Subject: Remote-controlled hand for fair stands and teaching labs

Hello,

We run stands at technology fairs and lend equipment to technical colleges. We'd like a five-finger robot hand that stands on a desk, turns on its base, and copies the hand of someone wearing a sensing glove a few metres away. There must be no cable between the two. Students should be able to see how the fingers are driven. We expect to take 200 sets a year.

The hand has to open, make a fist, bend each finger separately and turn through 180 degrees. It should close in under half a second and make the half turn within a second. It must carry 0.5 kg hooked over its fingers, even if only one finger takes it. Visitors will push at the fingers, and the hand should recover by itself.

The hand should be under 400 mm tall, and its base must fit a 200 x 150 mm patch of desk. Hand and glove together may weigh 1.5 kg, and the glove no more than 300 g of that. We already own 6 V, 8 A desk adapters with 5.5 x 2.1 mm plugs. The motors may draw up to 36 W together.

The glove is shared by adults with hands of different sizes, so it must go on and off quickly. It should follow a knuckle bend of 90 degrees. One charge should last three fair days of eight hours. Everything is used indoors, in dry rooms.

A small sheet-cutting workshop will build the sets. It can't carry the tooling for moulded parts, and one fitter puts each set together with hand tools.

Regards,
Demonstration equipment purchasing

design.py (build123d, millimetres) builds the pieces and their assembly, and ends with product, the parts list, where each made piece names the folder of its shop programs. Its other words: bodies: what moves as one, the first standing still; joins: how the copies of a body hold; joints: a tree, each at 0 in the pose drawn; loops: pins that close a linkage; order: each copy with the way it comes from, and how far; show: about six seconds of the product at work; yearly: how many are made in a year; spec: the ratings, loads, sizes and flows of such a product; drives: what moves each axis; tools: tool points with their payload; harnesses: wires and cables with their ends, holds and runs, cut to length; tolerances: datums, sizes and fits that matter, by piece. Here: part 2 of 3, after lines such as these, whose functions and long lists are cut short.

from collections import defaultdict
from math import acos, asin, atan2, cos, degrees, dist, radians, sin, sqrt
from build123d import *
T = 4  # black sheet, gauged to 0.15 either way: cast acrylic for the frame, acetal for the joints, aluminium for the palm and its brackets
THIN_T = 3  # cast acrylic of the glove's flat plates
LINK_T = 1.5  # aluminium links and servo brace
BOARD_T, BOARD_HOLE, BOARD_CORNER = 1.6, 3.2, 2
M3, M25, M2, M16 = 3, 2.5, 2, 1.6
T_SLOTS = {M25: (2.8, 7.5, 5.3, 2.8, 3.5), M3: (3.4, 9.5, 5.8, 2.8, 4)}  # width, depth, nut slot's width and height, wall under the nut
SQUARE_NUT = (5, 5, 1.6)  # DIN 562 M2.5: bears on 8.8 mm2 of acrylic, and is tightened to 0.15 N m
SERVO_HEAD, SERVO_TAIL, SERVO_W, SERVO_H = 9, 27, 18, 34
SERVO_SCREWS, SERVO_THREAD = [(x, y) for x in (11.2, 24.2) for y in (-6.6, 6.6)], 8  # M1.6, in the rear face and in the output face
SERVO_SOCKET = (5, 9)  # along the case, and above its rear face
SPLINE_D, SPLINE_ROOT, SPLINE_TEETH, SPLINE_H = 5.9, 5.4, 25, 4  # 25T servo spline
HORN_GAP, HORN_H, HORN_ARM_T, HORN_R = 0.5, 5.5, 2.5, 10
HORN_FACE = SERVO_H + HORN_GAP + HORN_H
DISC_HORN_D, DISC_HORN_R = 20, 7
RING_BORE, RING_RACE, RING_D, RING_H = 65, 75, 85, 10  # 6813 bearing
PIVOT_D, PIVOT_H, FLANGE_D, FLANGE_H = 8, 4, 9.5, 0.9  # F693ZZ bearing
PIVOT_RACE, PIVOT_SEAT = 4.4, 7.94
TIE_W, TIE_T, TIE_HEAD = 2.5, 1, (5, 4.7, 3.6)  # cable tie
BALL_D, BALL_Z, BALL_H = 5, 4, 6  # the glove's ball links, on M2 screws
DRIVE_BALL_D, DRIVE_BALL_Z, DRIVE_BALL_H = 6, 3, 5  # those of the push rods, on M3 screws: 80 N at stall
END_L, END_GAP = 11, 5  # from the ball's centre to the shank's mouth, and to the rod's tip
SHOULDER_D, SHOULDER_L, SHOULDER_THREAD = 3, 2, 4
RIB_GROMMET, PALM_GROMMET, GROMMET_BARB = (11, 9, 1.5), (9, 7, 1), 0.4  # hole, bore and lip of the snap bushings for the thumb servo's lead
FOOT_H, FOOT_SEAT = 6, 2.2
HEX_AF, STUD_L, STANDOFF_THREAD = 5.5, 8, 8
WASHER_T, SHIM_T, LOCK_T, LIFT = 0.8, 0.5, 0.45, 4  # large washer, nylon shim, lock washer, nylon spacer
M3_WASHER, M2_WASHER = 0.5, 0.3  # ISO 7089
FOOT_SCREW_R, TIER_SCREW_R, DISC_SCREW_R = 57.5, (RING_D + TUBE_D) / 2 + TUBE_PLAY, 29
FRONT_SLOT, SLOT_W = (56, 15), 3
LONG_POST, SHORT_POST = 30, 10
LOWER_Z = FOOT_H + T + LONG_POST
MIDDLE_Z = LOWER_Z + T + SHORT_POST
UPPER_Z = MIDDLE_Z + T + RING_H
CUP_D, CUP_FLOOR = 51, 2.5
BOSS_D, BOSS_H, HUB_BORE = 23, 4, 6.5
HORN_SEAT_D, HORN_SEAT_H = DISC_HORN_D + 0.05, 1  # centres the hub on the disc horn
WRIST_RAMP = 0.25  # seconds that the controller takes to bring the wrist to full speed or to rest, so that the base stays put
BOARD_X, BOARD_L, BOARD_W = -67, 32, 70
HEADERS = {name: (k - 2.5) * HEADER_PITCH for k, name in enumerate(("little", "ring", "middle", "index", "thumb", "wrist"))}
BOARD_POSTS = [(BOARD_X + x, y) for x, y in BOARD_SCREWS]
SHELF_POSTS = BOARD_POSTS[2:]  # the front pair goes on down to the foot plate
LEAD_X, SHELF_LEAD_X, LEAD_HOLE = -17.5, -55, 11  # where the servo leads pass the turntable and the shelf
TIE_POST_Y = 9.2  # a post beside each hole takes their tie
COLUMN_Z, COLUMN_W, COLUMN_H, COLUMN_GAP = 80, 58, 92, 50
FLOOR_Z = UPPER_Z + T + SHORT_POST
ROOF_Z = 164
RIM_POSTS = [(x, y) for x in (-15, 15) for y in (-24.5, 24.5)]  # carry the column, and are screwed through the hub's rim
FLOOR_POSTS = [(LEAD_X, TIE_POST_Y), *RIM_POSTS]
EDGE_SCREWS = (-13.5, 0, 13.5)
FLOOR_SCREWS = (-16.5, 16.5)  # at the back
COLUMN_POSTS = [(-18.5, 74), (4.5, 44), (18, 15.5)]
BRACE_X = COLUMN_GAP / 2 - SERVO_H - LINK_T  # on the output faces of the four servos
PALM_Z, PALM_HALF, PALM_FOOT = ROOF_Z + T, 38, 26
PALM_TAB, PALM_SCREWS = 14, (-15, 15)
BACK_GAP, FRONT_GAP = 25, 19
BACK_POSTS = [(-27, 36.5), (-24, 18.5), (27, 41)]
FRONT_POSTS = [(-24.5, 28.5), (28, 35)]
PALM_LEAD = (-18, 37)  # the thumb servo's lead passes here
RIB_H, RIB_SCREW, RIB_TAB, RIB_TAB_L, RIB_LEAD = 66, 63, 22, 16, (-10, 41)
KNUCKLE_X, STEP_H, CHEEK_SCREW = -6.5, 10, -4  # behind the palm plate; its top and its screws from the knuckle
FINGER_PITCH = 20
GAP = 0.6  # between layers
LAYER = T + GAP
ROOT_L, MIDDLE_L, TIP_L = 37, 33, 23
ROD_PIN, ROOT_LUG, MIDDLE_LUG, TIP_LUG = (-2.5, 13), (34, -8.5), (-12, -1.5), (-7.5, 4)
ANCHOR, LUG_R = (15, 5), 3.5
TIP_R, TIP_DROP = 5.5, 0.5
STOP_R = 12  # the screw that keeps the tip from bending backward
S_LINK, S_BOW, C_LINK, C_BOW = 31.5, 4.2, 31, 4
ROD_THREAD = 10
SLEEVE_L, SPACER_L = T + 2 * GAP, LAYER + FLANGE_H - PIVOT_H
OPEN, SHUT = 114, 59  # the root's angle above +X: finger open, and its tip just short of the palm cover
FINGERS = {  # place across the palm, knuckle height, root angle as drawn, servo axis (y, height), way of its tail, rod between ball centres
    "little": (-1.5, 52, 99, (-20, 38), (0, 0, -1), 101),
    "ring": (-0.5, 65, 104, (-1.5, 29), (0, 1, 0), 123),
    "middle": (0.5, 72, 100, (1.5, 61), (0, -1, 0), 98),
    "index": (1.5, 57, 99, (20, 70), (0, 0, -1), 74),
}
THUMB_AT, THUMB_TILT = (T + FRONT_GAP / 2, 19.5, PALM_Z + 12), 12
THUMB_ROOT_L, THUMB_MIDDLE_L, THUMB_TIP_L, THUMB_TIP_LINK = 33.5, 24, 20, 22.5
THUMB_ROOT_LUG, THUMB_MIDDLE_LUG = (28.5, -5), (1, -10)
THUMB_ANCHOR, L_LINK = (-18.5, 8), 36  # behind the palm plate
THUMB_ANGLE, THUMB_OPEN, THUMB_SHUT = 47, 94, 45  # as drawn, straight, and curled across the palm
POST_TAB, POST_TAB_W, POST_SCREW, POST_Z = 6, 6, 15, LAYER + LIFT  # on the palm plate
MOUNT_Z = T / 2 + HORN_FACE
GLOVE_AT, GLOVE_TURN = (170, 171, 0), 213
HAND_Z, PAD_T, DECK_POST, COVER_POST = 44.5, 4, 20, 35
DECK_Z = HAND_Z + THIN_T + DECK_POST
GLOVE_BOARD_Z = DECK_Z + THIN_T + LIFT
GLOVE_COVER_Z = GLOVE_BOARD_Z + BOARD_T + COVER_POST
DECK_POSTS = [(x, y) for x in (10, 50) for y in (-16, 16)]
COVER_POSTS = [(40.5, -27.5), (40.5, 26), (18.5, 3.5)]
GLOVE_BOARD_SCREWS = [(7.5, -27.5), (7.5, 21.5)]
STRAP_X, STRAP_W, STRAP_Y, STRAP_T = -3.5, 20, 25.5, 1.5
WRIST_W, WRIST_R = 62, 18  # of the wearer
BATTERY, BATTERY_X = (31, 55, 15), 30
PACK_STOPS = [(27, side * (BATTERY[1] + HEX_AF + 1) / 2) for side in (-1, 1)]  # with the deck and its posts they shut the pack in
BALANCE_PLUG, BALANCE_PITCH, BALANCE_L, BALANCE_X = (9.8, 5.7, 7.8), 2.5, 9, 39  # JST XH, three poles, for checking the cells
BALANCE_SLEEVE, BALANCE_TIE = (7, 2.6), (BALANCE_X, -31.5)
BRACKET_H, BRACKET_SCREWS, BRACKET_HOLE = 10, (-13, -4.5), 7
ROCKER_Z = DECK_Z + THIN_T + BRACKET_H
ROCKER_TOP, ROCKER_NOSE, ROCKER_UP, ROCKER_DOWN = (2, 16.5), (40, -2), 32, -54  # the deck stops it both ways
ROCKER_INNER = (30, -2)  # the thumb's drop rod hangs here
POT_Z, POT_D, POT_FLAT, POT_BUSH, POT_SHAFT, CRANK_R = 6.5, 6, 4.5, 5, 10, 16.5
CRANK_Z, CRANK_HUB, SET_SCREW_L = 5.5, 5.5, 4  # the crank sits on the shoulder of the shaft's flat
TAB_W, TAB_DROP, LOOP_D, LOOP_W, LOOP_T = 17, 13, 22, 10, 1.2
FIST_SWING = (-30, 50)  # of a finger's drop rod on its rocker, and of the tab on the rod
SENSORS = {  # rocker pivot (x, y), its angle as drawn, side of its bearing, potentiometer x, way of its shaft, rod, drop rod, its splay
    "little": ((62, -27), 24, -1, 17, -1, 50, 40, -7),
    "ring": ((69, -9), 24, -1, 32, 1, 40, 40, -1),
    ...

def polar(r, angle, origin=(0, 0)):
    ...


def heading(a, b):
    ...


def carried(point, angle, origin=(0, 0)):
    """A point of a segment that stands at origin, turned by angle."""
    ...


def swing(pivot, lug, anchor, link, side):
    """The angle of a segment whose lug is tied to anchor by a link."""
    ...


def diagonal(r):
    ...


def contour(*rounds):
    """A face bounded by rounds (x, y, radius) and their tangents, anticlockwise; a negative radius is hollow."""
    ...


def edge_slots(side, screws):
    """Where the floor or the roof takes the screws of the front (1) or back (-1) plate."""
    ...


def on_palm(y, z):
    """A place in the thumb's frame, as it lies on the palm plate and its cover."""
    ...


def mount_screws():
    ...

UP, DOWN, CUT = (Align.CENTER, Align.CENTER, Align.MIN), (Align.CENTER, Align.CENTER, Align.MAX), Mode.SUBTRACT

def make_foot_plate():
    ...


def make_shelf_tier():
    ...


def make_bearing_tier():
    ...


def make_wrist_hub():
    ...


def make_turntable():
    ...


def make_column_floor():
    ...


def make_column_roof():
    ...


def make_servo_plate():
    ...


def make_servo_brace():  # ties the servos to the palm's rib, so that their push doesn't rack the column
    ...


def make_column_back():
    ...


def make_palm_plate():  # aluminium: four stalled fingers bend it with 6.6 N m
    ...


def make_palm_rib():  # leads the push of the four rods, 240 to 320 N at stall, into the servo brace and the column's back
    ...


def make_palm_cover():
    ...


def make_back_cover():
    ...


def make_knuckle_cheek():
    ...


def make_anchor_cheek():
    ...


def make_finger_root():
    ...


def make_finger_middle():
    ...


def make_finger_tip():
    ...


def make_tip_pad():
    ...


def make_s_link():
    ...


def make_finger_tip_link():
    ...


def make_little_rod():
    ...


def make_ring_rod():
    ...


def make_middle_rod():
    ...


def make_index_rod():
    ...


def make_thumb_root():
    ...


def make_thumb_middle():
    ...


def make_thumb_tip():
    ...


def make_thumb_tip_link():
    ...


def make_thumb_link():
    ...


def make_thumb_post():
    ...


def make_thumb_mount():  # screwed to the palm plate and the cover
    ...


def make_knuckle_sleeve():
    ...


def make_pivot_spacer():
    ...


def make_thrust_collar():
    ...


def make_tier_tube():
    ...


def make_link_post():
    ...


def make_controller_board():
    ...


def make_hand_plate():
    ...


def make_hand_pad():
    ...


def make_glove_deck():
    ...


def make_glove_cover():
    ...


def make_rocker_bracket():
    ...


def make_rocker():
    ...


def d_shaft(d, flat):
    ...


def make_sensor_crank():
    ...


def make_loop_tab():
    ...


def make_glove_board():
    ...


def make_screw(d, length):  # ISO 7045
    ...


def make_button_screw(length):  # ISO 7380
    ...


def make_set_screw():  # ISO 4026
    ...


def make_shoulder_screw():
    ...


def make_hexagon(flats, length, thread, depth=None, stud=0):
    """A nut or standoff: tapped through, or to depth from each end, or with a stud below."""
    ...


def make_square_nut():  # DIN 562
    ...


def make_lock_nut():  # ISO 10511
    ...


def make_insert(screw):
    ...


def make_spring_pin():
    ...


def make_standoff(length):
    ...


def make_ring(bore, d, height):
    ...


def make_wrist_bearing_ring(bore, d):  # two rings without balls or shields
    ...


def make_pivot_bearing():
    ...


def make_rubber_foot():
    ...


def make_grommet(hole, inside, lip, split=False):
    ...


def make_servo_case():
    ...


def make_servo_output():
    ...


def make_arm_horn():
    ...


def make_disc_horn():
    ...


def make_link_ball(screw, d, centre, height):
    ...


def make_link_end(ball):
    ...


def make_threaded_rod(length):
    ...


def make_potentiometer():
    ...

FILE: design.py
def make_potentiometer_shaft():
    with BuildPart() as shaft:
        with Locations((0, 0, -5)):
            Cylinder(POT_D / 2, CRANK_Z + 5, align=UP)
        with BuildSketch(Plane.XY.offset(CRANK_Z)):
            add(d_shaft(POT_D, POT_FLAT))
        extrude(amount=POT_SHAFT - CRANK_Z)
    return shaft.part


def make_battery():
    with BuildPart() as pack:
        Box(*BATTERY, align=UP)
        fillet(edges().filter_by(Axis.Y), 2.5)
    return pack.part


def make_balance_lead():
    width, height, length = BALANCE_PLUG
    with BuildPart() as lead:
        with BuildSketch():
            SlotOverall(*BALANCE_SLEEVE)
        extrude(amount=BALANCE_L)
        with Locations((0, 0, BALANCE_L)):
            Box(width, height, 1, align=UP)
            Box(width - 1.6, height - 1.6, length, align=UP)
        with Locations((0, 0, BALANCE_L + length)), GridLocations(BALANCE_PITCH, 0, 3, 1):
            Box(1, 1, 4, align=DOWN, mode=CUT)
    return lead.part


def make_cable_tie():  # closed round the balance lead and the hand plate
    width, height = BALANCE_SLEEVE

    def band(grow):
        right = [(width / 2 + 0.5, -THIN_T, grow + 0.1), (width / 2 + 0.5, 0, grow + 0.1), ((width - height) / 2, height / 2, height / 2 + grow)]
        return contour(*right, *((-x, z, r) for x, z, r in reversed(right)))

    with BuildPart() as tie:
        with BuildSketch(Plane.XZ):
            add(band(TIE_T))
            add(band(0), mode=CUT)
        extrude(amount=TIE_W / 2, both=True)
        with Locations((0, 0, height)):
            Box(*TIE_HEAD, align=UP)
    return tie.part


def make_wrist_strap():
    def band(grow):
        top, side, low, wide = THIN_T - 1, STRAP_Y - STRAP_T / 2 - 1, WRIST_R + STRAP_T - HAND_Z, WRIST_W / 2 - WRIST_R
        right = [(wide, low, WRIST_R + grow), (side + 7, -1, grow - 6), (side, top, 1 + grow)]
        return contour(*right, *((-y, z, r) for y, z, r in reversed(right)))

    with BuildSketch() as flap:  # the free end, closed on the thumb's side
        add(band(2 * STRAP_T))
        with Locations((0, -2)):
            Rectangle(WRIST_W, 2 * WRIST_R, align=(Align.MIN, Align.MAX), mode=Mode.INTERSECT)
    with BuildPart() as strap:
        with BuildSketch(Plane.YZ):
            add(band(STRAP_T))
            add(flap.sketch)
            add(band(0), mode=CUT)
        extrude(amount=STRAP_W / 2, both=True)
    return strap.part


# ================================================================ places, bodies and order of assembly
# Shoulder, ball, horn, knuckle and set screws and the rod ends go in with a thread varnish that is safe on plastics
PLACES, BODIES = defaultdict(list), defaultdict(list)
ORDER, JOINS, JOINTS, LOOPS, DRIVES = [], [], [], [], []
NAMED = {}  # the copies that the wiring refers to
OVER = Rot(180, 0, 0)
X, Y, Z = Vector(1, 0, 0), Vector(0, 1, 0), Vector(0, 0, 1)


def at(point=(0, 0), z=0, turn=0):
    return Location((*point, z), turn)


def upright(x, z):
    """The frame of a plate that stands across the palm with its back at x."""
    return Pos(x, 0, z) * Plane.YZ.location


def spot(frame, *point):
    return [round(v, 4) for v in (frame * Pos(*point or (0, 0, 0))).position]


def way(frame, direction=Z):
    return [round(v, 6) for v in (frame * Pos(direction)).position - frame.position]


def put(piece, place, body):
    PLACES[piece].append(place)
    BODIES[body].append(f"{piece}-{len(PLACES[piece])}")
    return BODIES[body][-1]


def step(steps, copies, direction, travel=25):
    steps.append({"put": copies, "from": list(direction), "travel": travel} if steps else {"put": copies})


def fit(steps, body, piece, *places, travel=25, direction=None):
    """Copies that go in at one step, along their own z unless told otherwise."""
    copies = [put(piece, place, body) for place in places]
    step(steps, copies, direction or way(places[0]), travel)
    return copies[0]


def group(steps, name, inner, direction, travel=60):
    first = not any("put" in s for s in steps)
    steps.append({"group": name, "steps": inner})
    steps.append({"put": ["@" + name]} if first else {"put": ["@" + name], "from": list(direction), "travel": travel})


def joint(name, on, moves, frame, kind="hinge", **more):
    JOINTS.append({"name": name, "type": kind, "on": on, "moves": moves, "at": spot(frame), "axis": way(frame), **more})


def loop(first, second, frame, **more):
    LOOPS.append({"between": [first, second], "at": spot(frame), "axis": way(frame), **more})


def servo(steps, name, frame, turn, on, moves, limits):
    """A servo with its rear face screwed to a plate."""
    pair = [put("Servo case", frame, on), put("Servo output", frame * at(z=SERVO_H, turn=turn), moves)]
    step(steps, pair, way(frame), 45)
    fit(steps, on, "Screw M1.6x8", *(frame * at(p, -T) * OVER for p in SERVO_SCREWS))
    joint(name, on, moves, frame * at(z=SERVO_H), range=[round(limit, 1) for limit in sorted(limits)])
    DRIVES.append({"joint": name, "by": pair, "rated": 0.27, "peak": 0.6, "speed": 400})
    NAMED[name] = pair[0], frame


def bearing(steps, face, plate, body, inner_body):
    """A flanged bearing pressed into the outer face of a plate."""
    pair = [put("Pivot bearing", face * at(z=FLANGE_H), body), put("Pivot bearing inner ring", face * at(z=FLANGE_H - PIVOT_H), inner_body)]
    step(steps, pair, way(face))
    JOINS.append([pair[0], plate, "press"])


def with_inserts(steps, body, piece, place, direction, *holes):
    """An acetal plate with its knurled inserts; holes are pairs of place and thread."""
    inner = []
    plate = fit(inner, body, piece, place)
    for point, screw in holes:
        JOINS.append([fit(inner, body, f"Insert M{screw}x4", place * at(point, T)), plate, "press"])  # pressed in hot
    group(steps, f"{plate} with inserts", inner, direction, 25)
    return plate


def bracket_screws(steps, *seats, screw="Screw M2x8"):
    """Screws on washers, through the palm plate into the edge of an aluminium bracket."""
    fit(steps, "column", "Washer M2", *seats)
    fit(steps, "column", screw, *(seat * at(z=M2_WASHER) for seat in seats))


def pivot_screw(steps, body, face):
    """Clamps a bearing's inner ring and its collar or spacer to the insert."""
    fit(steps, body, "Lock washer", face * at(z=FLANGE_H))
    fit(steps, body, "Screw M3x10", face * at(z=FLANGE_H + LOCK_T))


def link_pins(steps, name, piece, ends, bodies, on_post=False):
    """A link on two shoulder screws, or on one and a brass post; ends lie on the faces under it."""
    body, first = f"{name} link", ends[0]
    toward = (first.inverse() * ends[1]).position
    place = first * at(z=(SHOULDER_L - LINK_T) / 2, turn=heading((0, 0), (toward.X, toward.Y)))
    if on_post:
        fit(steps, bodies[1], "Link post", ends[1] * at(z=-LIFT))
    fit(steps, body, piece, place * at(z=LINK_T) * OVER if "ip link" in piece else place, direction=way(first), travel=6)
    fit(steps, bodies[0], "Shoulder screw", first * at(z=SHOULDER_L))
    if on_post:
        fit(steps, bodies[1], "Washer M3", ends[1] * at(z=SHOULDER_L))
        fit(steps, bodies[1], "Screw M3x10", ends[1] * at(z=SHOULDER_L + M3_WASHER))
    else:
        fit(steps, bodies[1], "Shoulder screw", ends[1] * at(z=SHOULDER_L))
    joint(body, bodies[0], body, first * at(z=SHOULDER_L / 2))
    loop(body, bodies[1], ends[1] * at(z=SHOULDER_L / 2))


# Pieces, lengths of root, middle and tip, pins, lengths of the two links, and the side on which the first link crosses.
LONG_FINGER = ("Finger root", "Finger middle", "Finger tip", "Finger tip link"), (ROOT_L, MIDDLE_L, TIP_L), (ROOT_LUG, MIDDLE_LUG, ANCHOR), (S_LINK, C_LINK), -1
THUMB = (("Thumb root", "Thumb middle", "Thumb tip", "Thumb tip link"), (THUMB_ROOT_L, THUMB_MIDDLE_L, THUMB_TIP_L),
         (THUMB_ROOT_LUG, THUMB_MIDDLE_LUG, THUMB_ANCHOR), (L_LINK, THUMB_TIP_LINK), 1)


def digit(name, frame, angle, kind):
    """Root, middle and tip with the link that curls the tip; gives the steps, the root's frame and the middle's pin."""
    root, middle, tip = (f"{name} {part}" for part in ("root", "middle", "tip"))
    pieces, (root_length, length, tip_length), (root_lug, middle_lug, anchor), (tie, tip_tie), side = kind
    second = polar(root_length, angle)
    middle_angle = swing(second, middle_lug, anchor, tie, side)
    third = polar(length, middle_angle, second)
    tip_angle = swing(third, TIP_LUG, carried(root_lug, angle), tip_tie, -1)
    r, m, t = frame * at(turn=angle), frame * at(second, turn=middle_angle), frame * at(third, turn=tip_angle)
    outer, steps = at(z=LAYER + T / 2), []
    plate = with_inserts(steps, middle, pieces[1], m * at(z=LAYER - T / 2), Z, (middle_lug, M3 if kind is THUMB else M2))
    fit(steps, middle, "Screw M2x6", m * outer * at((length - STOP_R, 0)))
    fit(steps, middle, "Nut M2", m * at((length - STOP_R, 0), LAYER - T / 2, 30) * OVER)
    for pivot, body, piece, place, x, lug in ((m, root, pieces[0], r, root_length, root_lug), (t, tip, pieces[2], t, 0, TIP_LUG)):
        bearing(steps, pivot * outer, plate, middle, body)
        fit(steps, body, "Thrust collar", pivot * at(z=T / 2), direction=way(frame, -Z))
        segment = with_inserts(steps, body, piece, place * at(z=-T / 2), way(frame, -Z), ((x, 0), M3), (lug, M2))
        pivot_screw(steps, body, pivot * outer)
    end = t * at((tip_length, -TIP_DROP), T / 2)
    pad, pin = fit(steps, tip, "Tip pad", end), fit(steps, tip, "Spring pin", end * at(z=T))
    JOINS.extend([[pin, pad, "press"], [pin, segment, "press"]])
    joint(f"{middle} joint", root, middle, m * at(z=LAYER))
    joint(f"{tip} joint", middle, tip, t * at(z=LAYER))
    link_pins(steps, tip, pieces[3], [r * at(root_lug, -T / 2) * OVER, t * at(TIP_LUG, -T / 2) * OVER], [root, tip])
    return steps, r, m * outer * at(middle_lug)


def ball_rod(name, rod, seats, bodies, kind="Link", height=BALL_Z):
    """A rod with a ball link at each end; seats lie on the faces that carry the balls. Gives its steps."""
    a, b = (Vector(spot(seat, 0, 0, height)) for seat in seats)
    along, steps = (b - a).normalized(), []
    fit(steps, name, rod, Plane(b - along * END_GAP if "M2" in rod else a + along * END_GAP, z_dir=along).location)
    for centre, inward, seat, body in zip((a, b), (along, -along), seats, bodies):
        axis = Vector(way(seat))
        end = Plane(centre, x_dir=inward, z_dir=axis - inward * axis.dot(inward)).location
        step(steps, [put(f"{kind} end", end, name), put(f"{kind} ball", seat, body)], -inward)
    return steps


def finger(name):
    """A long finger on its cheeks, with its rod; gives the steps, its servo's frame and the horn's angles."""
    place, knuckle, angle, axis, tail, length = FINGERS[name]
    frame = Pos(KNUCKLE_X, place * FINGER_PITCH, PALM_Z + knuckle) * Plane.XZ.location
    case = Plane((COLUMN_GAP / 2, axis[0], COLUMN_Z + axis[1]), x_dir=tail, z_dir=-X).location
    side, outer = (1 if place < 0 else -1), at(z=LAYER + T / 2)

    def horn_angle(root_angle):
        ball = (case.inverse() * frame * at(carried(ROD_PIN, root_angle), side * (T / 2 + M3_WASHER + DRIVE_BALL_Z))).position
        return swing((0, 0), (HORN_R, 0), (ball.X, ball.Y), sqrt(length**2 - (ball.Z - HORN_FACE - DRIVE_BALL_Z) ** 2), -side)

    steps, root, pin = digit(name, frame, angle, LONG_FINGER)
    fit(steps, "column", "Knuckle sleeve", frame * at(z=-SLEEVE_L / 2))
    fit(steps, "column", "Nylon shim", frame * at(z=SLEEVE_L / 2 - SHIM_T))
    fit(steps, "column", "Nylon shim", frame * OVER * at(z=SLEEVE_L / 2 - SHIM_T))
    fit(steps, "column", "Knuckle cheek", frame * at(z=-LAYER - T / 2), direction=Y)
    fit(steps, "column", "Anchor cheek", frame * at(z=LAYER - T / 2))
    fit(steps, "column", "Large washer", frame * outer)
    fit(steps, "column", "Screw M3x14", frame * outer * at(z=WASHER_T))
    joint(f"{name} knuckle", "column", f"{name} root", frame)
    link_pins(steps, f"{name} middle", "S link", [frame * outer * at(ANCHOR), pin], ["column", f"{name} middle"])
    turn = horn_angle(angle)
    lug, rod, lever = root * at(ROD_PIN) * (at() if side > 0 else OVER), f"{name} rod", f"{name} root"
    seats = [case * at(polar(HORN_R, turn), HORN_FACE), lug * at(z=T / 2 + M3_WASHER)]
    fit(steps, lever, "Washer M3", lug * at(z=T / 2))
    group(steps, rod, ball_rod(rod, rod.capitalize(), seats, [f"{name} horn", lever], "Drive link", DRIVE_BALL_Z), way(lug), 30)
    fit(steps, lever, "Button screw M3x16", seats[1] * at(z=DRIVE_BALL_H))  # its low head passes the next finger
    fit(steps, lever, "Washer M3", lug * OVER * at(z=T / 2))
    fit(steps, lever, "Lock nut M3", lug * OVER * at(z=T / 2 + M3_WASHER))
    return steps, frame, case, seats, turn, [(horn_angle(limit) - turn + 180) % 360 - 180 for limit in (OPEN, SHUT)]


def build_base():
    top = FOOT_H + T
    fit(ORDER, "base", "Foot plate", at(z=FOOT_H))
    fit(ORDER, "base", "Rubber foot", *(at(p, FOOT_H) for p in diagonal(FOOT_SCREW_R)), direction=-Z)
    fit(ORDER, "base", "Screw M3x10", *(at(p, FOOT_H - FOOT_SEAT) * OVER for p in diagonal(FOOT_SCREW_R)))
    fit(ORDER, "base", "Nut M3", *(at(p, top) for p in diagonal(FOOT_SCREW_R)))
    servo(ORDER, "wrist", at(z=top), 0, "base", "column", (-90, 90))
    DRIVES[-1]["ramp_seconds"] = WRIST_RAMP
    posts = diagonal(TIER_SCREW_R)
    fit(ORDER, "base", "Standoff M3x30", *(at(p, top, heading((0, 0), p)) for p in posts + SHELF_POSTS))
    fit(ORDER, "base", "Screw M3x8", *(at(p, FOOT_H) * OVER for p in posts + SHELF_POSTS))
    shelf, rear, tie_post = [], BOARD_POSTS[:2], (SHELF_LEAD_X, TIE_POST_Y)
    fit(shelf, "base", "Shelf tier", at(z=LOWER_Z))
    fit(shelf, "base", "Standoff M3x10", *(at(p, LOWER_Z + T) for p in rear))
    NAMED["shelf post"] = fit(shelf, "base", "Black standoff M3x10", at(tie_post, LOWER_Z + T))
    fit(shelf, "base", "Screw M3x8", *(at(p, LOWER_Z) * OVER for p in rear + [tie_post]))
    group(ORDER, "shelf", shelf, Z)
    fit(ORDER, "base", "Stud standoff M3x10", *(at(p, LOWER_Z + T, heading((0, 0), p)) for p in posts + SHELF_POSTS))
    fit(ORDER, "base", "Controller board", at((BOARD_X, 0), MIDDLE_Z))
    fit(ORDER, "base", "Screw M3x6", *(at(p, MIDDLE_Z + BOARD_T) for p in BOARD_POSTS))
    fit(ORDER, "column", "Disc horn", at(z=MIDDLE_Z - BOSS_H + HORN_SEAT_H - HORN_H))  # floats on the spline, so the bearing alone sets the height
    fit(ORDER, "base", "Bearing tier", at(z=MIDDLE_Z))
    table = []
    fit(table, "column", "Turntable", at(z=UPPER_Z))
    NAMED["turntable post"] = fit(table, "column", "Black standoff M3x10", at(FLOOR_POSTS[0], UPPER_Z + T))
    fit(table, "column", "Screw M3x8", at(FLOOR_POSTS[0], UPPER_Z) * OVER)
    step(table, [put("Wrist bearing", at(z=MIDDLE_Z + T), "base"), put("Wrist bearing inner ring", at(z=MIDDLE_Z + T), "column")], -Z)
    fit(table, "column", "Wrist hub", at(z=MIDDLE_Z), direction=-Z)
    fit(table, "column", "Screw M3x25", *(at(p, UPPER_Z + T) for p in diagonal(DISC_SCREW_R)), travel=40)
    fit(table, "column", "Lock nut M3", *(at(p, MIDDLE_Z) * OVER for p in diagonal(DISC_SCREW_R)))
    fit(table, "column", "Black standoff M3x10", *(at(p, UPPER_Z + T) for p in RIM_POSTS))
    fit(table, "column", "Screw M3x22", *(at(p, MIDDLE_Z) * OVER for p in RIM_POSTS), travel=40)
    group(ORDER, "turntable", table, Z)
    fit(ORDER, "column", "Screw M3x8", *(at(p, MIDDLE_Z + CUP_FLOOR) for p in diagonal(DISC_HORN_R)), travel=45)
    fit(ORDER, "base", "Tier tube", *(at(p, MIDDLE_Z + T) for p in posts))
    fit(ORDER, "base", "Bearing tier", at(z=UPPER_Z))
    fit(ORDER, "base", "Screw M3x22", *(at(p, UPPER_Z + T) for p in posts), travel=40)
    group(ORDER, "floor", with_edge_nuts("Column floor", FLOOR_Z, FLOOR_SCREWS), Z, 25)
    fit(ORDER, "column", "Screw M3x8", *(at(p, FLOOR_Z + T) for p in FLOOR_POSTS))


def slot_nuts(steps, plate, piece, places, direction):
    """Nuts set into a plate's T-slots with a dab of neutral silicone behind them, so that they stay when their screws are out."""
    nuts = [put(piece, place, "column") for place in places]
    step(steps, nuts, direction)
    JOINS.extend([nut, plate, "glue"] for nut in nuts)


def with_edge_nuts(piece, z, back_screws=()):
    steps, slots = [], edge_slots(1, EDGE_SCREWS) + edge_slots(-1, back_screws)
    plate = fit(steps, "column", piece, at(z=z))
    slot_nuts(steps, plate, "Square nut M2.5", [at(z=z + T / 2) * slot * Rot(-90, 0, 0) * at(z=T_SLOTS[M25][-1]) for slot in slots], Z)
    return steps


def build_palm(fingers):
    steps, face = [], upright(0, PALM_Z)
    thumb = Pos(THUMB_AT) * Rot(THUMB_TILT, 0, 0)
    plate = fit(steps, "column", "Palm plate", face)
    slot_nuts(steps, plate, "Nut M3", [at((T / 2, y), PALM_Z + T_SLOTS[M3][-1]) for y in PALM_SCREWS], -X)
    rib = Pos(0, T / 2, PALM_Z) * Plane.XZ.location
    web = fit(steps, "column", "Palm rib", rib, direction=-X, travel=35)
    JOINS.append([fit(steps, "column", "Grommet", rib * at(RIB_LEAD, T / 2)), web, "snap"])
    bracket_screws(steps, face * at((0, RIB_SCREW), T), screw="Black screw M2x8")
    fit(steps, "column", "Standoff M3x19", *(face * at(p, T) for p in FRONT_POSTS))
    fit(steps, "column", "Screw M3x8", *(face * at(p) * OVER for p in FRONT_POSTS))
    fit(steps, "column", "Thumb post", thumb * at(z=POST_Z - T / 2), direction=-X, travel=35)
    bracket_screws(steps, face * on_palm(POST_SCREW, POST_Z) * at(z=T))

    drive, case = [], thumb * at(z=MOUNT_Z, turn=-90) * OVER
    fit(drive, "column", "Thumb mount", case * at(z=-T))
    turn = -90 - THUMB_ANGLE
    servo(drive, "thumb", case, turn, "column", "thumb root", (THUMB_ANGLE - THUMB_OPEN, THUMB_ANGLE - THUMB_SHUT))
    segments, root, pin = digit("thumb", thumb, THUMB_ANGLE, THUMB)
    fit(segments, "thumb root", "Arm horn", case * at(z=SERVO_H + HORN_GAP, turn=turn), direction=way(thumb))
    fit(segments, "thumb root", "Screw M3x8", root * at((HORN_R, 0), -T / 2) * OVER)
    group(drive, "thumb", segments, way(case), 30)
    fit(drive, "thumb root", "Screw M3x10", root * at(z=-T / 2) * OVER)
    group(steps, "thumb drive", drive, X)
    bracket_screws(steps, *(face * seat * OVER for seat in mount_screws()))
    JOINS.append([fit(steps, "column", "Split grommet", face * at(PALM_LEAD, T / 2) * OVER), plate, "snap"])
    link_pins(steps, "thumb middle", "Thumb link", [thumb * at(THUMB_ANCHOR, POST_Z + T / 2), pin * at(z=LIFT)], ["column", "thumb middle"], on_post=True)

    for name, (inner, frame, *_) in fingers.items():
        group(steps, f"{name} finger", inner, Z, 200)
        bracket_screws(steps, *(frame * Pos(T - KNUCKLE_X, CHEEK_SCREW, side * LAYER) * Rot(0, 90, 0) for side in (-1, 1)))
    fit(steps, "column", "Standoff M3x25", *(face * at(p) * OVER for p in BACK_POSTS))
    fit(steps, "column", "Screw M3x8", *(face * at(p, T) for p in BACK_POSTS))
    fit(steps, "column", "Palm cover", face * at(z=T + FRONT_GAP), direction=(X + Z).normalized())
    fit(steps, "column", "Screw M3x8", *(face * at(p, 2 * T + FRONT_GAP) for p in FRONT_POSTS))
    fit(steps, "column", "Black screw M2x8", *(face * seat * at(z=2 * T + FRONT_GAP) for seat in mount_screws()))
    group(steps, "roof", with_edge_nuts("Column roof", ROOF_Z), -Z, 80)
    fit(steps, "column", "Screw M3x12", *(at((T / 2, y), ROOF_Z) * OVER for y in PALM_SCREWS))
    return steps


def build_hand():
    fingers = {name: finger(name) for name in FINGERS}
    block, front, back = [], upright(COLUMN_GAP / 2, COLUMN_Z), upright(-COLUMN_GAP / 2 - T, COLUMN_Z)
    low, high = FLOOR_Z + T / 2 - COLUMN_Z, ROOF_Z + T / 2 - COLUMN_Z
    fit(block, "column", "Servo plate", front)
    fit(block, "column", "Standoff M3x50", *(front * at(p) * OVER for p in COLUMN_POSTS))
    fit(block, "column", "Screw M3x8", *(front * at(p, T) for p in COLUMN_POSTS))
    for name, (_, _, case, seats, turn, limits) in fingers.items():
        servo(block, name, case, turn, "column", f"{name} horn", limits)
        joint(f"{name} rod", f"{name} horn", f"{name} rod", seats[0] * at(z=DRIVE_BALL_Z), "ball")
        loop(f"{name} rod", f"{name} root", seats[1] * at(z=DRIVE_BALL_Z), type="ball")
    fit(block, "column", "Servo brace", upright(BRACE_X, COLUMN_Z), direction=-X)
    fit(block, "column", "Screw M1.6x8", *(case * at(p, SERVO_H + LINK_T) for _, _, case, *_ in fingers.values() for p in SERVO_SCREWS[:2]))
    for name, (_, _, case, _, turn, _) in fingers.items():
        fit(block, f"{name} horn", "Arm horn", case * at(z=SERVO_H + HORN_GAP, turn=turn))
        fit(block, f"{name} horn", "Screw M3x6", case * at(z=HORN_FACE))
    group(ORDER, "servo block", block, X, 110)
    fit(ORDER, "column", "Screw M2.5x10", *(front * at((y, low), T) for y in EDGE_SCREWS))
    ORDER.extend([{"group": "palm", "steps": build_palm(fingers)}, {"put": ["@palm"], "path": [[-T - 1, 0, 0], [0, 0, 100]]}])
    fit(ORDER, "column", "Screw M2.5x10", *(front * at((y, high), T) for y in EDGE_SCREWS))
    for name, (_, _, _, seats, *_) in fingers.items():
        fit(ORDER, f"{name} horn", "Lock washer", seats[0] * at(z=DRIVE_BALL_H))
        fit(ORDER, f"{name} horn", "Screw M3x8", seats[0] * at(z=DRIVE_BALL_H + LOCK_T))
    fit(ORDER, "column", "Column back", back, direction=-X)
    fit(ORDER, "column", "Screw M3x8", *(back * at(p) * OVER for p in COLUMN_POSTS))
    fit(ORDER, "column", "Screw M2.5x10", *(back * at((y, low)) * OVER for y in FLOOR_SCREWS))
    cover = upright(-BACK_GAP - T, PALM_Z)
    fit(ORDER, "column", "Back cover", cover, direction=-X)
    fit(ORDER, "column", "Screw M3x8", *(cover * at(p) * OVER for p in BACK_POSTS))


GLOVE = Location(GLOVE_AT, GLOVE_TURN)
SIDE_ON = Plane.XZ.location  # x forward, y up, z to the little finger


def pot_place(name):
    """The middle of a potentiometer's mounting face on the glove's board, and the way of its shaft."""
    (_, y), _, _, x, shaft, *_ = SENSORS[name]
    return x, y - shaft * (CRANK_Z + T / 2), shaft


def following(name):
    """How far a drop rod and its tab swing on their balls as the wearer's finger closes."""
    rod, tab = (0, 0) if name == "thumb" else FIST_SWING
    return {f"glove {name} drop rod.turn": rod, f"glove {name} tab.turn": tab}


def ball_bolt(steps, body, seat):
    """Through a link's ball and its plate, locked by a nut on the far face."""
    fit(steps, body, "Screw M2x12", seat * at(z=BALL_H), travel=12)
    fit(steps, body, "Nut M2", seat * at(z=-T) * OVER, travel=3)


def sensor_arm(steps, name):
    """A rocker on its bracket, with the rod to its crank and the rod down to the wearer's finger."""
    (x, y), angle, side, *_, length, splay = SENSORS[name]
    rocker, crank, rod, drop, tab = (f"glove {name} {part}" for part in ("rocker", "crank", "rod", "drop rod", "tab"))
    pivot = GLOVE * Pos(x, y, ROCKER_Z) * SIDE_ON
    arm, outward, seat = pivot * at(turn=angle), pivot * (OVER if side > 0 else at()), OVER * at(z=T / 2)
    inner = []
    plate = fit(inner, rocker, "Rocker", arm * at(z=-T / 2))
    bearing(inner, outward * at(z=T / 2), plate, rocker, "base")
    fit(inner, "base", "Pivot spacer", outward * at(z=-T / 2 - GAP), direction=way(outward, -Z))
    with_inserts(inner, "base", "Rocker bracket", pivot * at(z=side * LAYER - T / 2), way(outward, -Z), ((0, 0), M3))
    pivot_screw(inner, "base", outward * at(z=T / 2))
    hole = ROCKER_INNER if name == "thumb" else ROCKER_NOSE
    nose = arm * at(hole) * seat
    lean, reach = Rot(splay, 0, 0), T / 2 + BALL_Z
    hang = pivot * at(carried(hole, angle), -reach) * lean * at((0, -length)) * lean * at(z=reach)
    group(inner, drop, ball_rod(drop, f"Rod M2.5x{length - 2 * END_GAP}", [nose, hang * seat], [rocker, tab]), way(nose), 30)
    ball_bolt(inner, rocker, nose)
    eye = fit(inner, tab, "Loop tab", hang * at(z=-T / 2))
    ball_bolt(inner, tab, hang * seat)
    band = put("Glove loop", hang * Pos(-LOOP_W / 2, LOOP_T - TAB_DROP - SLOT_W / 2 - LOOP_D / 2 + 0.25, 0) * Rot(0, 90, 0), tab)
    inner.append({"put": [band], "in_place": "threaded"})
    JOINS.append([band, eye, "tie"])  # closed on itself by hook and loop
    group(steps, rocker, inner, way(GLOVE, X))
    fit(steps, "base", "Screw M2x8", *(GLOVE * at((x + screw, y - side * LAYER), DECK_Z) * OVER for screw in BRACKET_SCREWS))
    seats = rod_seats(name)
    fit(steps, rocker, "Screw M2x10", seats[0] * at(z=BALL_H), travel=10)
    joint(rocker, "base", rocker, pivot, range=[ROCKER_DOWN - angle, ROCKER_UP - angle], holds_by="hand", after=following(name))  # the wearer's finger
    joint(crank, "base", crank, crank_place(name))
    joint(rod, rocker, rod, seats[0] * at(z=BALL_Z), "ball")
    loop(rod, crank, seats[1] * at(z=BALL_Z), type="ball")
    joint(drop, rocker, drop, nose * at(z=BALL_Z), "ball", slack=True)
    joint(tab, drop, tab, hang * seat * at(z=BALL_Z), "ball", slack=True)


def crank_place(name):
    (x, y), angle, _, pot_x, _, length, *_ = SENSORS[name]
    axis = (pot_x, GLOVE_BOARD_Z + BOARD_T + POT_Z)
    return GLOVE * Pos(0, y, 0) * SIDE_ON * at(axis, turn=swing(axis, (CRANK_R, 0), carried(ROCKER_TOP, angle, (x, ROCKER_Z)), length, 1))


def rod_seats(name):
    (x, y), angle, *_ = SENSORS[name]
    ends = GLOVE * Pos(x, y, ROCKER_Z) * SIDE_ON * at(carried(ROCKER_TOP, angle)), crank_place(name) * at((CRANK_R, 0))
    return [end * OVER * at(z=T / 2) for end in ends]

def build_glove():
    steps, board, top = [], [], GLOVE_BOARD_Z + BOARD_T
    card = fit(board, "base", "Glove board", GLOVE * at(z=GLOVE_BOARD_Z))
    for name in ("middle", "ring", "thumb", "index", "little"):
        x, y, shaft = pot_place(name)
        body, crank, unit = GLOVE * Pos(x, y, top + POT_Z) * Rot(0, 0, 90 + 90 * shaft) * SIDE_ON, f"glove {name} crank", []
        hub = crank_place(name) * (OVER if shaft > 0 else at()) * at(z=-T / 2)
        pair = [put("Potentiometer", body, "base"), put("Potentiometer shaft", hub * at(z=-CRANK_Z), crank)]
        step(unit, pair, Z)
        JOINS.append([pair[0], card, "solder"])
        fit(unit, crank, "Sensor crank", hub)
        fit(unit, crank, "Set screw M2x4", hub * Pos(POT_D / 2 - POT_FLAT - SET_SCREW_L, 0, T / 2) * Rot(0, -90, 0))
        rod, seats = f"glove {name} rod", rod_seats(name)
        group(unit, rod, ball_rod(rod, f"Rod M2.5x{SENSORS[name][5] - 2 * END_GAP}", seats, [f"glove {name} rocker", crank]), way(seats[1]), 30)
        fit(unit, crank, "Screw M2x10", seats[1] * at(z=BALL_H))
        group(board, f"{name} potentiometer", unit, Z, 40)
    fit(steps, "base", "Glove deck", GLOVE * at(z=DECK_Z))
    fit(steps, "base", "Black standoff M3x20", *(GLOVE * at(p, DECK_Z) * OVER for p in DECK_POSTS))
    fit(steps, "base", "Screw M3x8", *(GLOVE * at(p, DECK_Z + THIN_T) for p in DECK_POSTS))
    fit(steps, "base", "Nylon spacer", *(GLOVE * at(p, DECK_Z + THIN_T) for p in COVER_POSTS + GLOVE_BOARD_SCREWS))
    group(steps, "glove board", board, Z, 30)
    fit(steps, "base", "Nut M3", *(GLOVE * at(p, top) for p in GLOVE_BOARD_SCREWS), direction=way(GLOVE, -X))
    fit(steps, "base", "Screw M3x12", *(GLOVE * at(p, DECK_Z) * OVER for p in COVER_POSTS + GLOVE_BOARD_SCREWS), travel=35)
    for name in SENSORS:
        sensor_arm(steps, name)
    fit(steps, "base", "Standoff M3x35", *(GLOVE * at(p, top, 90) for p in COVER_POSTS), travel=35)
    fit(steps, "base", "Glove cover", GLOVE * at(z=GLOVE_COVER_Z))
    fit(steps, "base", "Screw M3x8", *(GLOVE * at(p, GLOVE_COVER_Z + THIN_T) for p in COVER_POSTS))
    saddle = []
    plate = fit(saddle, "base", "Hand plate", GLOVE * at(z=HAND_Z))
    JOINS.append([fit(saddle, "base", "Hand pad", GLOVE * at(z=HAND_Z - PAD_T), direction=-Z), plate, "glue"])
    bed = GLOVE * at(z=HAND_Z + THIN_T)
    fit(saddle, "base", "Nylon standoff M3x10", *(bed * at(p, turn=90) for p in PACK_STOPS))
    fit(saddle, "base", "Screw M3x6", *(GLOVE * at(p, HAND_Z) * OVER for p in PACK_STOPS))
    pack = [put("Battery", bed * at((BATTERY_X, 0)), "base"), put("Balance lead", bed * Pos(BALANCE_X, -BATTERY[1] / 2, BALANCE_SLEEVE[1] / 2) * SIDE_ON, "base")]
    step(saddle, pack, Z)
    JOINS.append([pack[1], pack[0], "solder"])
    JOINS.append([pack[0], plate, "glue"])  # on peel-off tape
    tie = put("Cable tie", bed * at(BALANCE_TIE), "base")
    saddle.append({"put": [tie], "in_place": "tied"})
    JOINS.extend([[tie, pack[1], "tie"], [tie, plate, "tie"]])
    group(steps, "saddle", saddle, -Z, 70)
    fit(steps, "base", "Screw M3x8", *(GLOVE * at(p, HAND_Z) * OVER for p in DECK_POSTS))
    strap = put("Wrist strap", GLOVE * at((STRAP_X, 0), HAND_Z), "base")
    steps.append({"put": [strap], "in_place": "threaded"})
    JOINS.append([strap, plate, "tie"])  # closed on itself by hook and loop
    group(ORDER, "glove", steps, Z, 100)


build_base()
build_hand()
build_glove()

if __name__ == "__main__":
    def copies(name, piece):
        return [place * piece for place in PLACES[name]]

    assembly = Compound(children=[
        *copies("Foot plate", make_foot_plate()),  # Foot plate
        *copies("Shelf tier", make_shelf_tier()),  # Shelf tier
        *copies("Bearing tier", make_bearing_tier()),  # Bearing tier
        *copies("Wrist hub", make_wrist_hub()),  # Wrist hub
        *copies("Turntable", make_turntable()),  # Turntable
        *copies("Column floor", make_column_floor()),  # Column floor
        *copies("Column roof", make_column_roof()),  # Column roof
        *copies("Servo plate", make_servo_plate()),  # Servo plate
        *copies("Servo brace", make_servo_brace()),  # Servo brace
        *copies("Column back", make_column_back()),  # Column back
        *copies("Palm plate", make_palm_plate()),  # Palm plate
        *copies("Palm rib", make_palm_rib()),  # Palm rib
        *copies("Palm cover", make_palm_cover()),  # Palm cover
        *copies("Back cover", make_back_cover()),  # Back cover
        *copies("Knuckle cheek", make_knuckle_cheek()),  # Knuckle cheek
        *copies("Anchor cheek", make_anchor_cheek()),  # Anchor cheek
        *copies("Finger root", make_finger_root()),  # Finger root
        *copies("Finger middle", make_finger_middle()),  # Finger middle
        *copies("Finger tip", make_finger_tip()),  # Finger tip
        *copies("Tip pad", make_tip_pad()),  # Tip pad
        *copies("S link", make_s_link()),  # S link
        *copies("Finger tip link", make_finger_tip_link()),  # Finger tip link
        *copies("Little rod", make_little_rod()),  # Little rod
        *copies("Ring rod", make_ring_rod()),  # Ring rod
        *copies("Middle rod", make_middle_rod()),  # Middle rod
        *copies("Index rod", make_index_rod()),  # Index rod
        *copies("Thumb root", make_thumb_root()),  # Thumb root
        *copies("Thumb middle", make_thumb_middle()),  # Thumb middle
        *copies("Thumb tip", make_thumb_tip()),  # Thumb tip
        *copies("Thumb tip link", make_thumb_tip_link()),  # Thumb tip link
        *copies("Thumb link", make_thumb_link()),  # Thumb link
        *copies("Thumb post", make_thumb_post()),  # Thumb post
        *copies("Thumb mount", make_thumb_mount()),  # Thumb mount
        *copies("Knuckle sleeve", make_knuckle_sleeve()),  # Knuckle sleeve
        *copies("Pivot spacer", make_pivot_spacer()),  # Pivot spacer
        *copies("Thrust collar", make_thrust_collar()),  # Thrust collar
        *copies("Tier tube", make_tier_tube()),  # Tier tube
        *copies("Link post", make_link_post()),  # Link post
        *copies("Controller board", make_controller_board()),  # Controller board
        *copies("Hand plate", make_hand_plate()),  # Hand plate
        *copies("Hand pad", make_hand_pad()),  # Hand pad
        *copies("Glove deck", make_glove_deck()),  # Glove deck
        *copies("Glove cover", make_glove_cover()),  # Glove cover
        *copies("Rocker bracket", make_rocker_bracket()),  # Rocker bracket
        *copies("Rocker", make_rocker()),  # Rocker
        *copies("Sensor crank", make_sensor_crank()),  # Sensor crank
        *copies("Loop tab", make_loop_tab()),  # Loop tab
        *copies("Glove board", make_glove_board()),  # Glove board
        *copies("Servo case", make_servo_case()),  # Servo case
        *copies("Servo output", make_servo_output()),  # Servo output
        *copies("Arm horn", make_arm_horn()),  # Arm horn
        *copies("Disc horn", make_disc_horn()),  # Disc horn
        *copies("Pivot bearing", make_pivot_bearing()),  # Pivot bearing
        *copies("Link end", make_link_end(BALL_D)),  # Link end
        *copies("Link ball", make_link_ball(M2, BALL_D, BALL_Z, BALL_H)),  # Link ball
        *copies("Drive link end", make_link_end(DRIVE_BALL_D)),  # Drive link end
        *copies("Drive link ball", make_link_ball(M3, DRIVE_BALL_D, DRIVE_BALL_Z, DRIVE_BALL_H)),  # Drive link ball
        *copies("Potentiometer", make_potentiometer()),  # Potentiometer
        *copies("Potentiometer shaft", make_potentiometer_shaft()),  # Potentiometer shaft
        *copies("Battery", make_battery()),  # Battery
        *copies("Balance lead", make_balance_lead()),  # Balance lead
        *copies("Cable tie", make_cable_tie()),  # Cable tie
        *copies("Wrist strap", make_wrist_strap()),  # Wrist strap
        *copies("Rubber foot", make_rubber_foot()),  # Rubber foot
        *copies("Grommet", make_grommet(*RIB_GROMMET)),  # Grommet
        *copies("Split grommet", make_grommet(*PALM_GROMMET, split=True)),  # Split grommet
        *copies("Glove loop", make_ring(LOOP_D - 2 * LOOP_T, LOOP_D, LOOP_W)),  # Glove loop
        *copies("Pivot bearing inner ring", make_ring(M3, PIVOT_RACE, PIVOT_H)),  # Pivot bearing inner ring
        *copies("Wrist bearing", make_wrist_bearing_ring(RING_RACE + 0.04, RING_D)),  # Wrist bearing
        *copies("Wrist bearing inner ring", make_wrist_bearing_ring(RING_BORE, RING_RACE)),  # Wrist bearing inner ring
        *copies("Standoff M3x10", make_standoff(SHORT_POST)),  # Standoff M3x10
        *copies("Standoff M3x19", make_standoff(FRONT_GAP)),  # Standoff M3x19
        *copies("Standoff M3x25", make_standoff(BACK_GAP)),  # Standoff M3x25
        *copies("Standoff M3x30", make_standoff(LONG_POST)),  # Standoff M3x30
        *copies("Standoff M3x35", make_standoff(COVER_POST)),  # Standoff M3x35
        *copies("Standoff M3x50", make_standoff(COLUMN_GAP)),  # Standoff M3x50
        *copies("Black standoff M3x10", make_standoff(SHORT_POST)),  # Black standoff M3x10
        *copies("Black standoff M3x20", make_standoff(DECK_POST)),  # Black standoff M3x20
        *copies("Nylon standoff M3x10", make_standoff(SHORT_POST)),  # Nylon standoff M3x10
        *copies("Stud standoff M3x10", make_hexagon(HEX_AF, SHORT_POST, M3, 6, STUD_L)),  # Stud standoff M3x10
        *copies("Screw M1.6x8", make_screw(M16, 8)),  # Screw M1.6x8
        *copies("Screw M2x6", make_screw(M2, 6)),  # Screw M2x6
        *copies("Screw M2x8", make_screw(M2, 8)),  # Screw M2x8
        *copies("Black screw M2x8", make_screw(M2, 8)),  # Black screw M2x8
        *copies("Screw M2x10", make_screw(M2, 10)),  # Screw M2x10
        *copies("Screw M2x12", make_screw(M2, 12)),  # Screw M2x12
        *copies("Screw M2.5x10", make_screw(M25, 10)),  # Screw M2.5x10
        *copies("Screw M3x6", make_screw(M3, 6)),  # Screw M3x6
        *copies("Screw M3x8", make_screw(M3, 8)),  # Screw M3x8
        *copies("Screw M3x10", make_screw(M3, 10)),  # Screw M3x10
        *copies("Screw M3x12", make_screw(M3, 12)),  # Screw M3x12
        *copies("Screw M3x14", make_screw(M3, 14)),  # Screw M3x14
        *copies("Screw M3x22", make_screw(M3, 22)),  # Screw M3x22
        *copies("Screw M3x25", make_screw(M3, 25)),  # Screw M3x25
        *copies("Button screw M3x16", make_button_screw(16)),  # Button screw M3x16
        *copies("Set screw M2x4", make_set_screw()),  # Set screw M2x4
        *copies("Shoulder screw", make_shoulder_screw()),  # Shoulder screw
        *copies("Spring pin", make_spring_pin()),  # Spring pin
        *copies("Nut M2", make_hexagon(4, 1.6, M2)),  # Nut M2
        *copies("Square nut M2.5", make_square_nut()),  # Square nut M2.5
        *copies("Nut M3", make_hexagon(HEX_AF, 2.4, M3)),  # Nut M3
        *copies("Lock nut M3", make_lock_nut()),  # Lock nut M3
        *copies("Insert M2x4", make_insert(M2)),  # Insert M2x4
        *copies("Insert M3x4", make_insert(M3)),  # Insert M3x4
        *copies("Washer M2", make_ring(2.2, 5, M2_WASHER)),  # Washer M2
        *copies("Washer M3", make_ring(3.2, 7, M3_WASHER)),  # Washer M3
        *copies("Lock washer", make_ring(3.2, 5.5, LOCK_T)),  # Lock washer
        *copies("Large washer", make_ring(3.2, 9, WASHER_T)),  # Large washer
        *copies("Nylon shim", make_ring(5.1, 9, SHIM_T)),  # Nylon shim
        *copies("Nylon spacer", make_ring(3.2, 6, LIFT)),  # Nylon spacer
        *copies("Rod M2.5x15", make_threaded_rod(15)),  # Rod M2.5x15
        *copies("Rod M2.5x20", make_threaded_rod(20)),  # Rod M2.5x20
        *copies("Rod M2.5x30", make_threaded_rod(30)),  # Rod M2.5x30
        *copies("Rod M2.5x40", make_threaded_rod(40)),  # Rod M2.5x40
    ])


def made(name, material="acrylic", finish="black plastic", threads=()):
    entry = {"folder": name.lower().replace(" ", "_"), "material": material, "finish": finish}
    return {name: {**entry, "threads": list(threads)} if threads else entry}


def bought(what, material, finish, grams, *threads):
    return {"bought": what, "material": material, "finish": finish, "grams": grams, **({"threads": list(threads)} if threads else {})}


def thread(d, start, end, male=False):
    return {"male": male, "d": d, "pitch": {M3: 0.5, M25: 0.45, M2: 0.4, M16: 0.35}[d], "from": list(start), "to": list(end)}


def standoff(length, material="brass", finish="brass", grams_a_mm=0.19):
    depth = min(STANDOFF_THREAD, length / 2)
    return bought(f"hexagon standoff M3 x {length}, female-female, 5.5 across flats, {material}", material, finish, round(grams_a_mm * length, 1),
                  thread(M3, (0, 0, 0), (0, 0, depth)), thread(M3, (0, 0, length), (0, 0, length - depth)))


SERVO = "serial bus servo 36 x 18 x 34, 6 V 1 A, metal gears 1:260, potentiometer, RGB lamp, 0.6 N m, 0.15 s/60 deg, with stall protection and thermal cut-out"
WRIST_BEARING = "ball bearing 6813ZZ, 65 x 85 x 10, 11.5 kN"
PIVOT_BEARING = "flanged ball bearing F693ZZ, 3 x 8 x 4, ABEC-5"
BALL_LINK = "ball link rod end M2.5, nylon, 5 mm ball with 2 mm bore"
DRIVE_LINK = "ball link rod end M2.5, aluminium, 6 mm ball with 3 mm bore"
POT = "PCB potentiometer 9 mm, right-angle, 10k linear, D shaft 10"
PACK = "lithium polymer battery 2S 7.4 V 1 Ah, 55 x 31 x 15, with protection, balancer and thermistor, JST SM lead and JST XH balance lead"
STANDARDS = {"Screw": "ISO7045", "Set screw": "ISO4026", "Nut": "ISO4032", "Lock nut": "ISO10511", "Washer": "ISO7089", "Insert": "INSERT", "Rod": "ROD"}
ACETAL, BRACKET_ALLOY = "acetal (POM)", "aluminium 6061-T6"
PIECES = {}
for piece in ("Foot plate", "Shelf tier", "Bearing tier", "Turntable", "Column floor", "Column roof", "Servo plate", "Column back",
              "Palm cover", "Back cover", "Hand plate", "Glove deck", "Glove cover"):
    PIECES |= made(piece)
for piece in ("Wrist hub", "Finger root", "Finger middle", "Finger tip", "Tip pad", "Thumb root", "Thumb middle", "Thumb tip", "Rocker bracket", "Rocker", "Loop tab"):
    PIECES |= made(piece, ACETAL)
for piece in ("Palm plate", "Knuckle cheek", "Anchor cheek", "Thrust collar", "Palm rib", "Thumb post", "Thumb mount"):
    PIECES |= made(piece, BRACKET_ALLOY, "black anodised")
PIECES |= made("Tier tube", BRACKET_ALLOY, "aluminium")
PIECES |= made("Servo brace", "aluminium 5052-H32", "black anodised")
for piece in ("S link", "Finger tip link", "Thumb tip link"):
    PIECES |= made(piece, "aluminium 5052-H32", "aluminium")
PIECES |= made("Thumb link", "aluminium 7075-T6", "aluminium")
for piece, (*_, centres) in FINGERS.items():
    tip_to_tip = centres - 2 * END_GAP
    PIECES |= made(f"{piece.capitalize()} rod", "stainless steel 304", "stainless steel",
                   [thread(M25, (0, 0, 0), (0, 0, ROD_THREAD), True), thread(M25, (0, 0, tip_to_tip), (0, 0, tip_to_tip - ROD_THREAD), True)])
for piece in ("Knuckle sleeve", "Pivot spacer", "Link post"):
    PIECES |= made(piece, "brass C360", "brass")
PIECES |= made("Hand pad", "foam", "black foam")
PIECES |= made("Sensor crank", ACETAL, threads=[thread(M2, (-CRANK_HUB, 0, T / 2), (SET_SCREW_L - CRANK_HUB, 0, T / 2)), thread(M2, (CRANK_R, 0, T), (CRANK_R, 0, 0))])
PIECES |= made("Controller board", "FR4", "blue") | made("Glove board", "FR4", "black")
for piece in PLACES:
    kind, _, size = piece.partition(" M")
    if kind in STANDARDS:
        PIECES[piece] = {"bought": f"{STANDARDS[kind]} M{size}"}
    elif kind == "Standoff":
        PIECES[piece] = standoff(int(size[2:]))
PIECES |= {
    "Black standoff M3x10": standoff(SHORT_POST, "aluminium", "black paint", 0.06),
    "Black standoff M3x20": standoff(DECK_POST, "aluminium", "black paint", 0.06),
    "Nylon standoff M3x10": standoff(SHORT_POST, "PA6", "black plastic", 0.022),
    "Stud standoff M3x10": bought("male-female hexagon standoff M3 x 10 + 8, 5.5 across flats, brass", "brass", "brass", 2.3,
                                  thread(M3, (0, 0, 0), (0, 0, -STUD_L), True), thread(M3, (0, 0, SHORT_POST), (0, 0, SHORT_POST - 6))),
    "Servo case": bought(SERVO, "PA6-GF30", "#1c1d1f plastic", 30,
                         *(thread(M16, (*p, z), (*p, abs(z - SERVO_THREAD))) for p in SERVO_SCREWS for z in (0, SERVO_H))),
    "Servo output": bought(SERVO, "brass", "brass", 2, thread(M3, (0, 0, SPLINE_H), (0, 0, SPLINE_H - 6))),
    "Arm horn": bought("servo arm horn 25T, aluminium, M3 at 10 mm", "aluminium", "aluminium", 1.1, thread(M3, (HORN_R, 0, HORN_H), (HORN_R, 0, HORN_H - HORN_ARM_T))),
    "Disc horn": bought("servo disc horn 25T, aluminium, 4 x M3 on 14 mm", "aluminium", "aluminium", 2.2,
                        *(thread(M3, (*p, HORN_H), (*p, HORN_H - HORN_ARM_T)) for p in diagonal(DISC_HORN_R))),
    "Wrist bearing": bought(WRIST_BEARING, "bearing steel", "ground steel", 68),
    "Wrist bearing inner ring": bought(WRIST_BEARING, "bearing steel", "ground steel", 57),
    "Pivot bearing": bought(PIVOT_BEARING, "bearing steel", "ground steel", 0.7),
    "Pivot bearing inner ring": bought(PIVOT_BEARING, "bearing steel", "ground steel", 0.25),
    "Link end": bought(BALL_LINK, "PA6", "black plastic", 0.15, thread(M25, (END_L, 0, 0), (END_GAP - 0.5, 0, 0))),
    "Link ball": bought(BALL_LINK, "brass", "nickel", 0.5),
    "Drive link end": bought(DRIVE_LINK, "aluminium", "black anodised", 0.35, thread(M25, (END_L, 0, 0), (END_GAP - 0.5, 0, 0))),
    "Drive link ball": bought(DRIVE_LINK, "brass", "nickel", 0.7),
    "Button screw M3x16": {"bought": "ISO7380 M3x16", "finish": "zinc steel"},
    "Black screw M2x8": {"bought": "ISO7045 M2x8", "finish": "blackened steel"},
    "Spring pin": bought("slotted spring pin ISO 8752 1.5 x 8, heavy duty, 1.58 kN", "spring steel", "oiled spring steel", 0.066) | {"flexible": True},
    "Shoulder screw": bought("shoulder screw 3 x 2, M2 x 4, low head", "stainless steel", "stainless steel", 0.3,
                             thread(M2, (0, 0, -SHOULDER_L), (0, 0, -SHOULDER_L - SHOULDER_THREAD), True)),
    "Square nut M2.5": bought("square nut DIN 562 M2.5, 5 x 5 x 1.6", "zinc steel", "zinc steel", 0.25, thread(M25, (0, 0, 0), (0, 0, SQUARE_NUT[2]))),
    "Cable tie": bought("cable tie 2.5 x 100, nylon, 80 N", "PA6", "black plastic", 0.3) | {"flexible": True},
    "Large washer": bought("large washer M3, ISO 7093, 3.2 x 9 x 0.8", "zinc steel", "zinc steel", 0.35),
    "Lock washer": bought("ribbed lock washer M3, 3.2 x 5.5 x 0.45", "zinc steel", "zinc steel", 0.05),
    "Nylon shim": bought("nylon washer 5.1 x 9 x 0.5", "PA6", "white plastic", 0.03),
    "Nylon spacer": bought("round spacer M3 x 4, bore 3.2, outside 6, nylon", "PA6", "black plastic", 0.09),
    "Rubber foot": bought("screw-on rubber foot 12 x 6 with steel washer, M3", "rubber", "black rubber", 0.9),
    "Grommet": bought("nylon snap bushing for an 11 mm hole, bore 9, 4 mm panel", "PA6", "black plastic", 0.35) | {"flexible": True},
    "Split grommet": bought("open nylon snap bushing for a 9 mm hole, bore 7, 4 mm panel", "PA6", "black plastic", 0.2) | {"flexible": True},
    "Potentiometer": bought(POT, "zinc", "#3f9b4a plastic", 2.6),
    "Potentiometer shaft": bought(POT, "aluminium", "aluminium", 0.9),
    "Battery": bought(PACK, "lithium polymer", "#2a5fb4 plastic", 50),
    "Balance lead": bought(PACK, "PA6", "white plastic", 0.5),
    "Wrist strap": bought("hook-and-loop strap 20 x 300", "fabric", "black fabric", 4.5),
    "Glove loop": bought("hook-and-loop tie 10 x 120", "fabric", "#c8323c fabric", 0.6),
}


# ================================================================ wiring
# Hand: a 6 V 8 A adapter feeds jack J1, a 6.3 A fuse and the switch, whose two transistors cut all six servos and block a reversed supply;
# 3.3 V, 30 mA for logic and radio comes from that rail. Each servo holds its own driver and potentiometer, draws 1 A at stall, and has a
# three-wire lead to one of the bus headers J2 to J7, each behind a resettable fuse of its own that holds 1 A and trips at 1.8 A.
# A servo that is blocked for 2 s falls back to its rated torque, and one that reaches 70 C switches off; both limits are stored with its bus number.
# The digits' five servos are also capped at 0.27 N m from the start.
# Glove: the 7.4 V pack feeds J1, a 0.2 A fuse, the switch and 3.3 V, 20 mA; its five potentiometers and tilt sensor are soldered to the board.
# An 8.4 V 0.5 A charger feeds jack J2, a blocking diode and a 0.75 A fuse, and charges the pack through its main lead, and so through its own
# protection board, which has the thermistor and balances the cells. The balance plug is tied down, and only serves to check the cells.
LEADS = {  # the side of the servo that is plugged; the length and way to the first hold
    "little": (1, [69, [15, -36, 110], [12, -34, 96], [10, -32, 89.5], [9, -26, 88], [7, -11, 89]]),
    "ring": (1, [27, [12, 3, 93]]),
    "middle": (1, [131, [15, -7, 159], [13, -19, 160], [10, -28, 152], [6, -31, 128], [4, -32.5, 96], [4, -31, 90], [4, -25, 88.5], [3, -11, 89]]),
    "index": (-1, [104, [13, 36, 145], [3, 34, 139], [2, 31, 122], [11, 29, 102], [10, 20, 89], [5, 8, 90]]),
    "thumb": (1, [206, [-10, 6, 210], [-10, -5, 208], [-7, -15, 206], [2, -18, 205], [11, -17, 199], [15, -21, 183], [16, -34, 170], [7, -35, 150], [1, -32, 128], [0, -32.5, 96],
                  [0, -31, 90], [0, -25, 88.5], [0, -11, 89]]),
    "wrist": (1, [75, [8, 22, 16], [0, 36, 13], [-24, 40, 14]]),
}


def servo_leads(*names):
    """Plugs and wires from these servos to their headers."""
    ends, wires = {}, []
    for name in names:
        (case, frame), side, k = NAMED[name], LEADS[name][0], 2 + list(HEADERS).index(name)
        ends[name] = {"on": case, "by": "JST PH 3", "at": spot(frame, SERVO_SOCKET[0], side * SERVO_W / 2, SERVO_SOCKET[1]),
                      "out": way(frame, side * Y), "row": way(frame, side * X), "keyed": "one bus: any lead serves any servo"}
        if name == "thumb":  # plugged before it goes into the palm
            ends[name]["after"] = case
        ends[f"{name} header"] = {"board": "Controller board-1", "ref": f"J{k}", "keyed": "one bus: any header serves any lead"}
        wires += [[net, f"{name} header.{pin}", f"{name}.{pin}", "AWG24 white silicone", amps] for pin, net, amps in ((1, "GND", 1), (2, f"V{k}", 1), (3, f"S{k}", 0.01))]
    return {"ends": ends, "wires": wires}


def to_header(name):
    y = HEADERS[name]
    return [[SHELF_LEAD_X, y / 2, 72], [SHELF_LEAD_X - 6, y, 80], f"{name} header"]


def pack_wires(start, end):
    return [[net, f"{start}.{pin}", f"{end}.{pin}", f"AWG24 {colour} silicone", 0.1] for pin, net, colour in ((1, "VBAT", "red"), (2, "GND", "black"))]
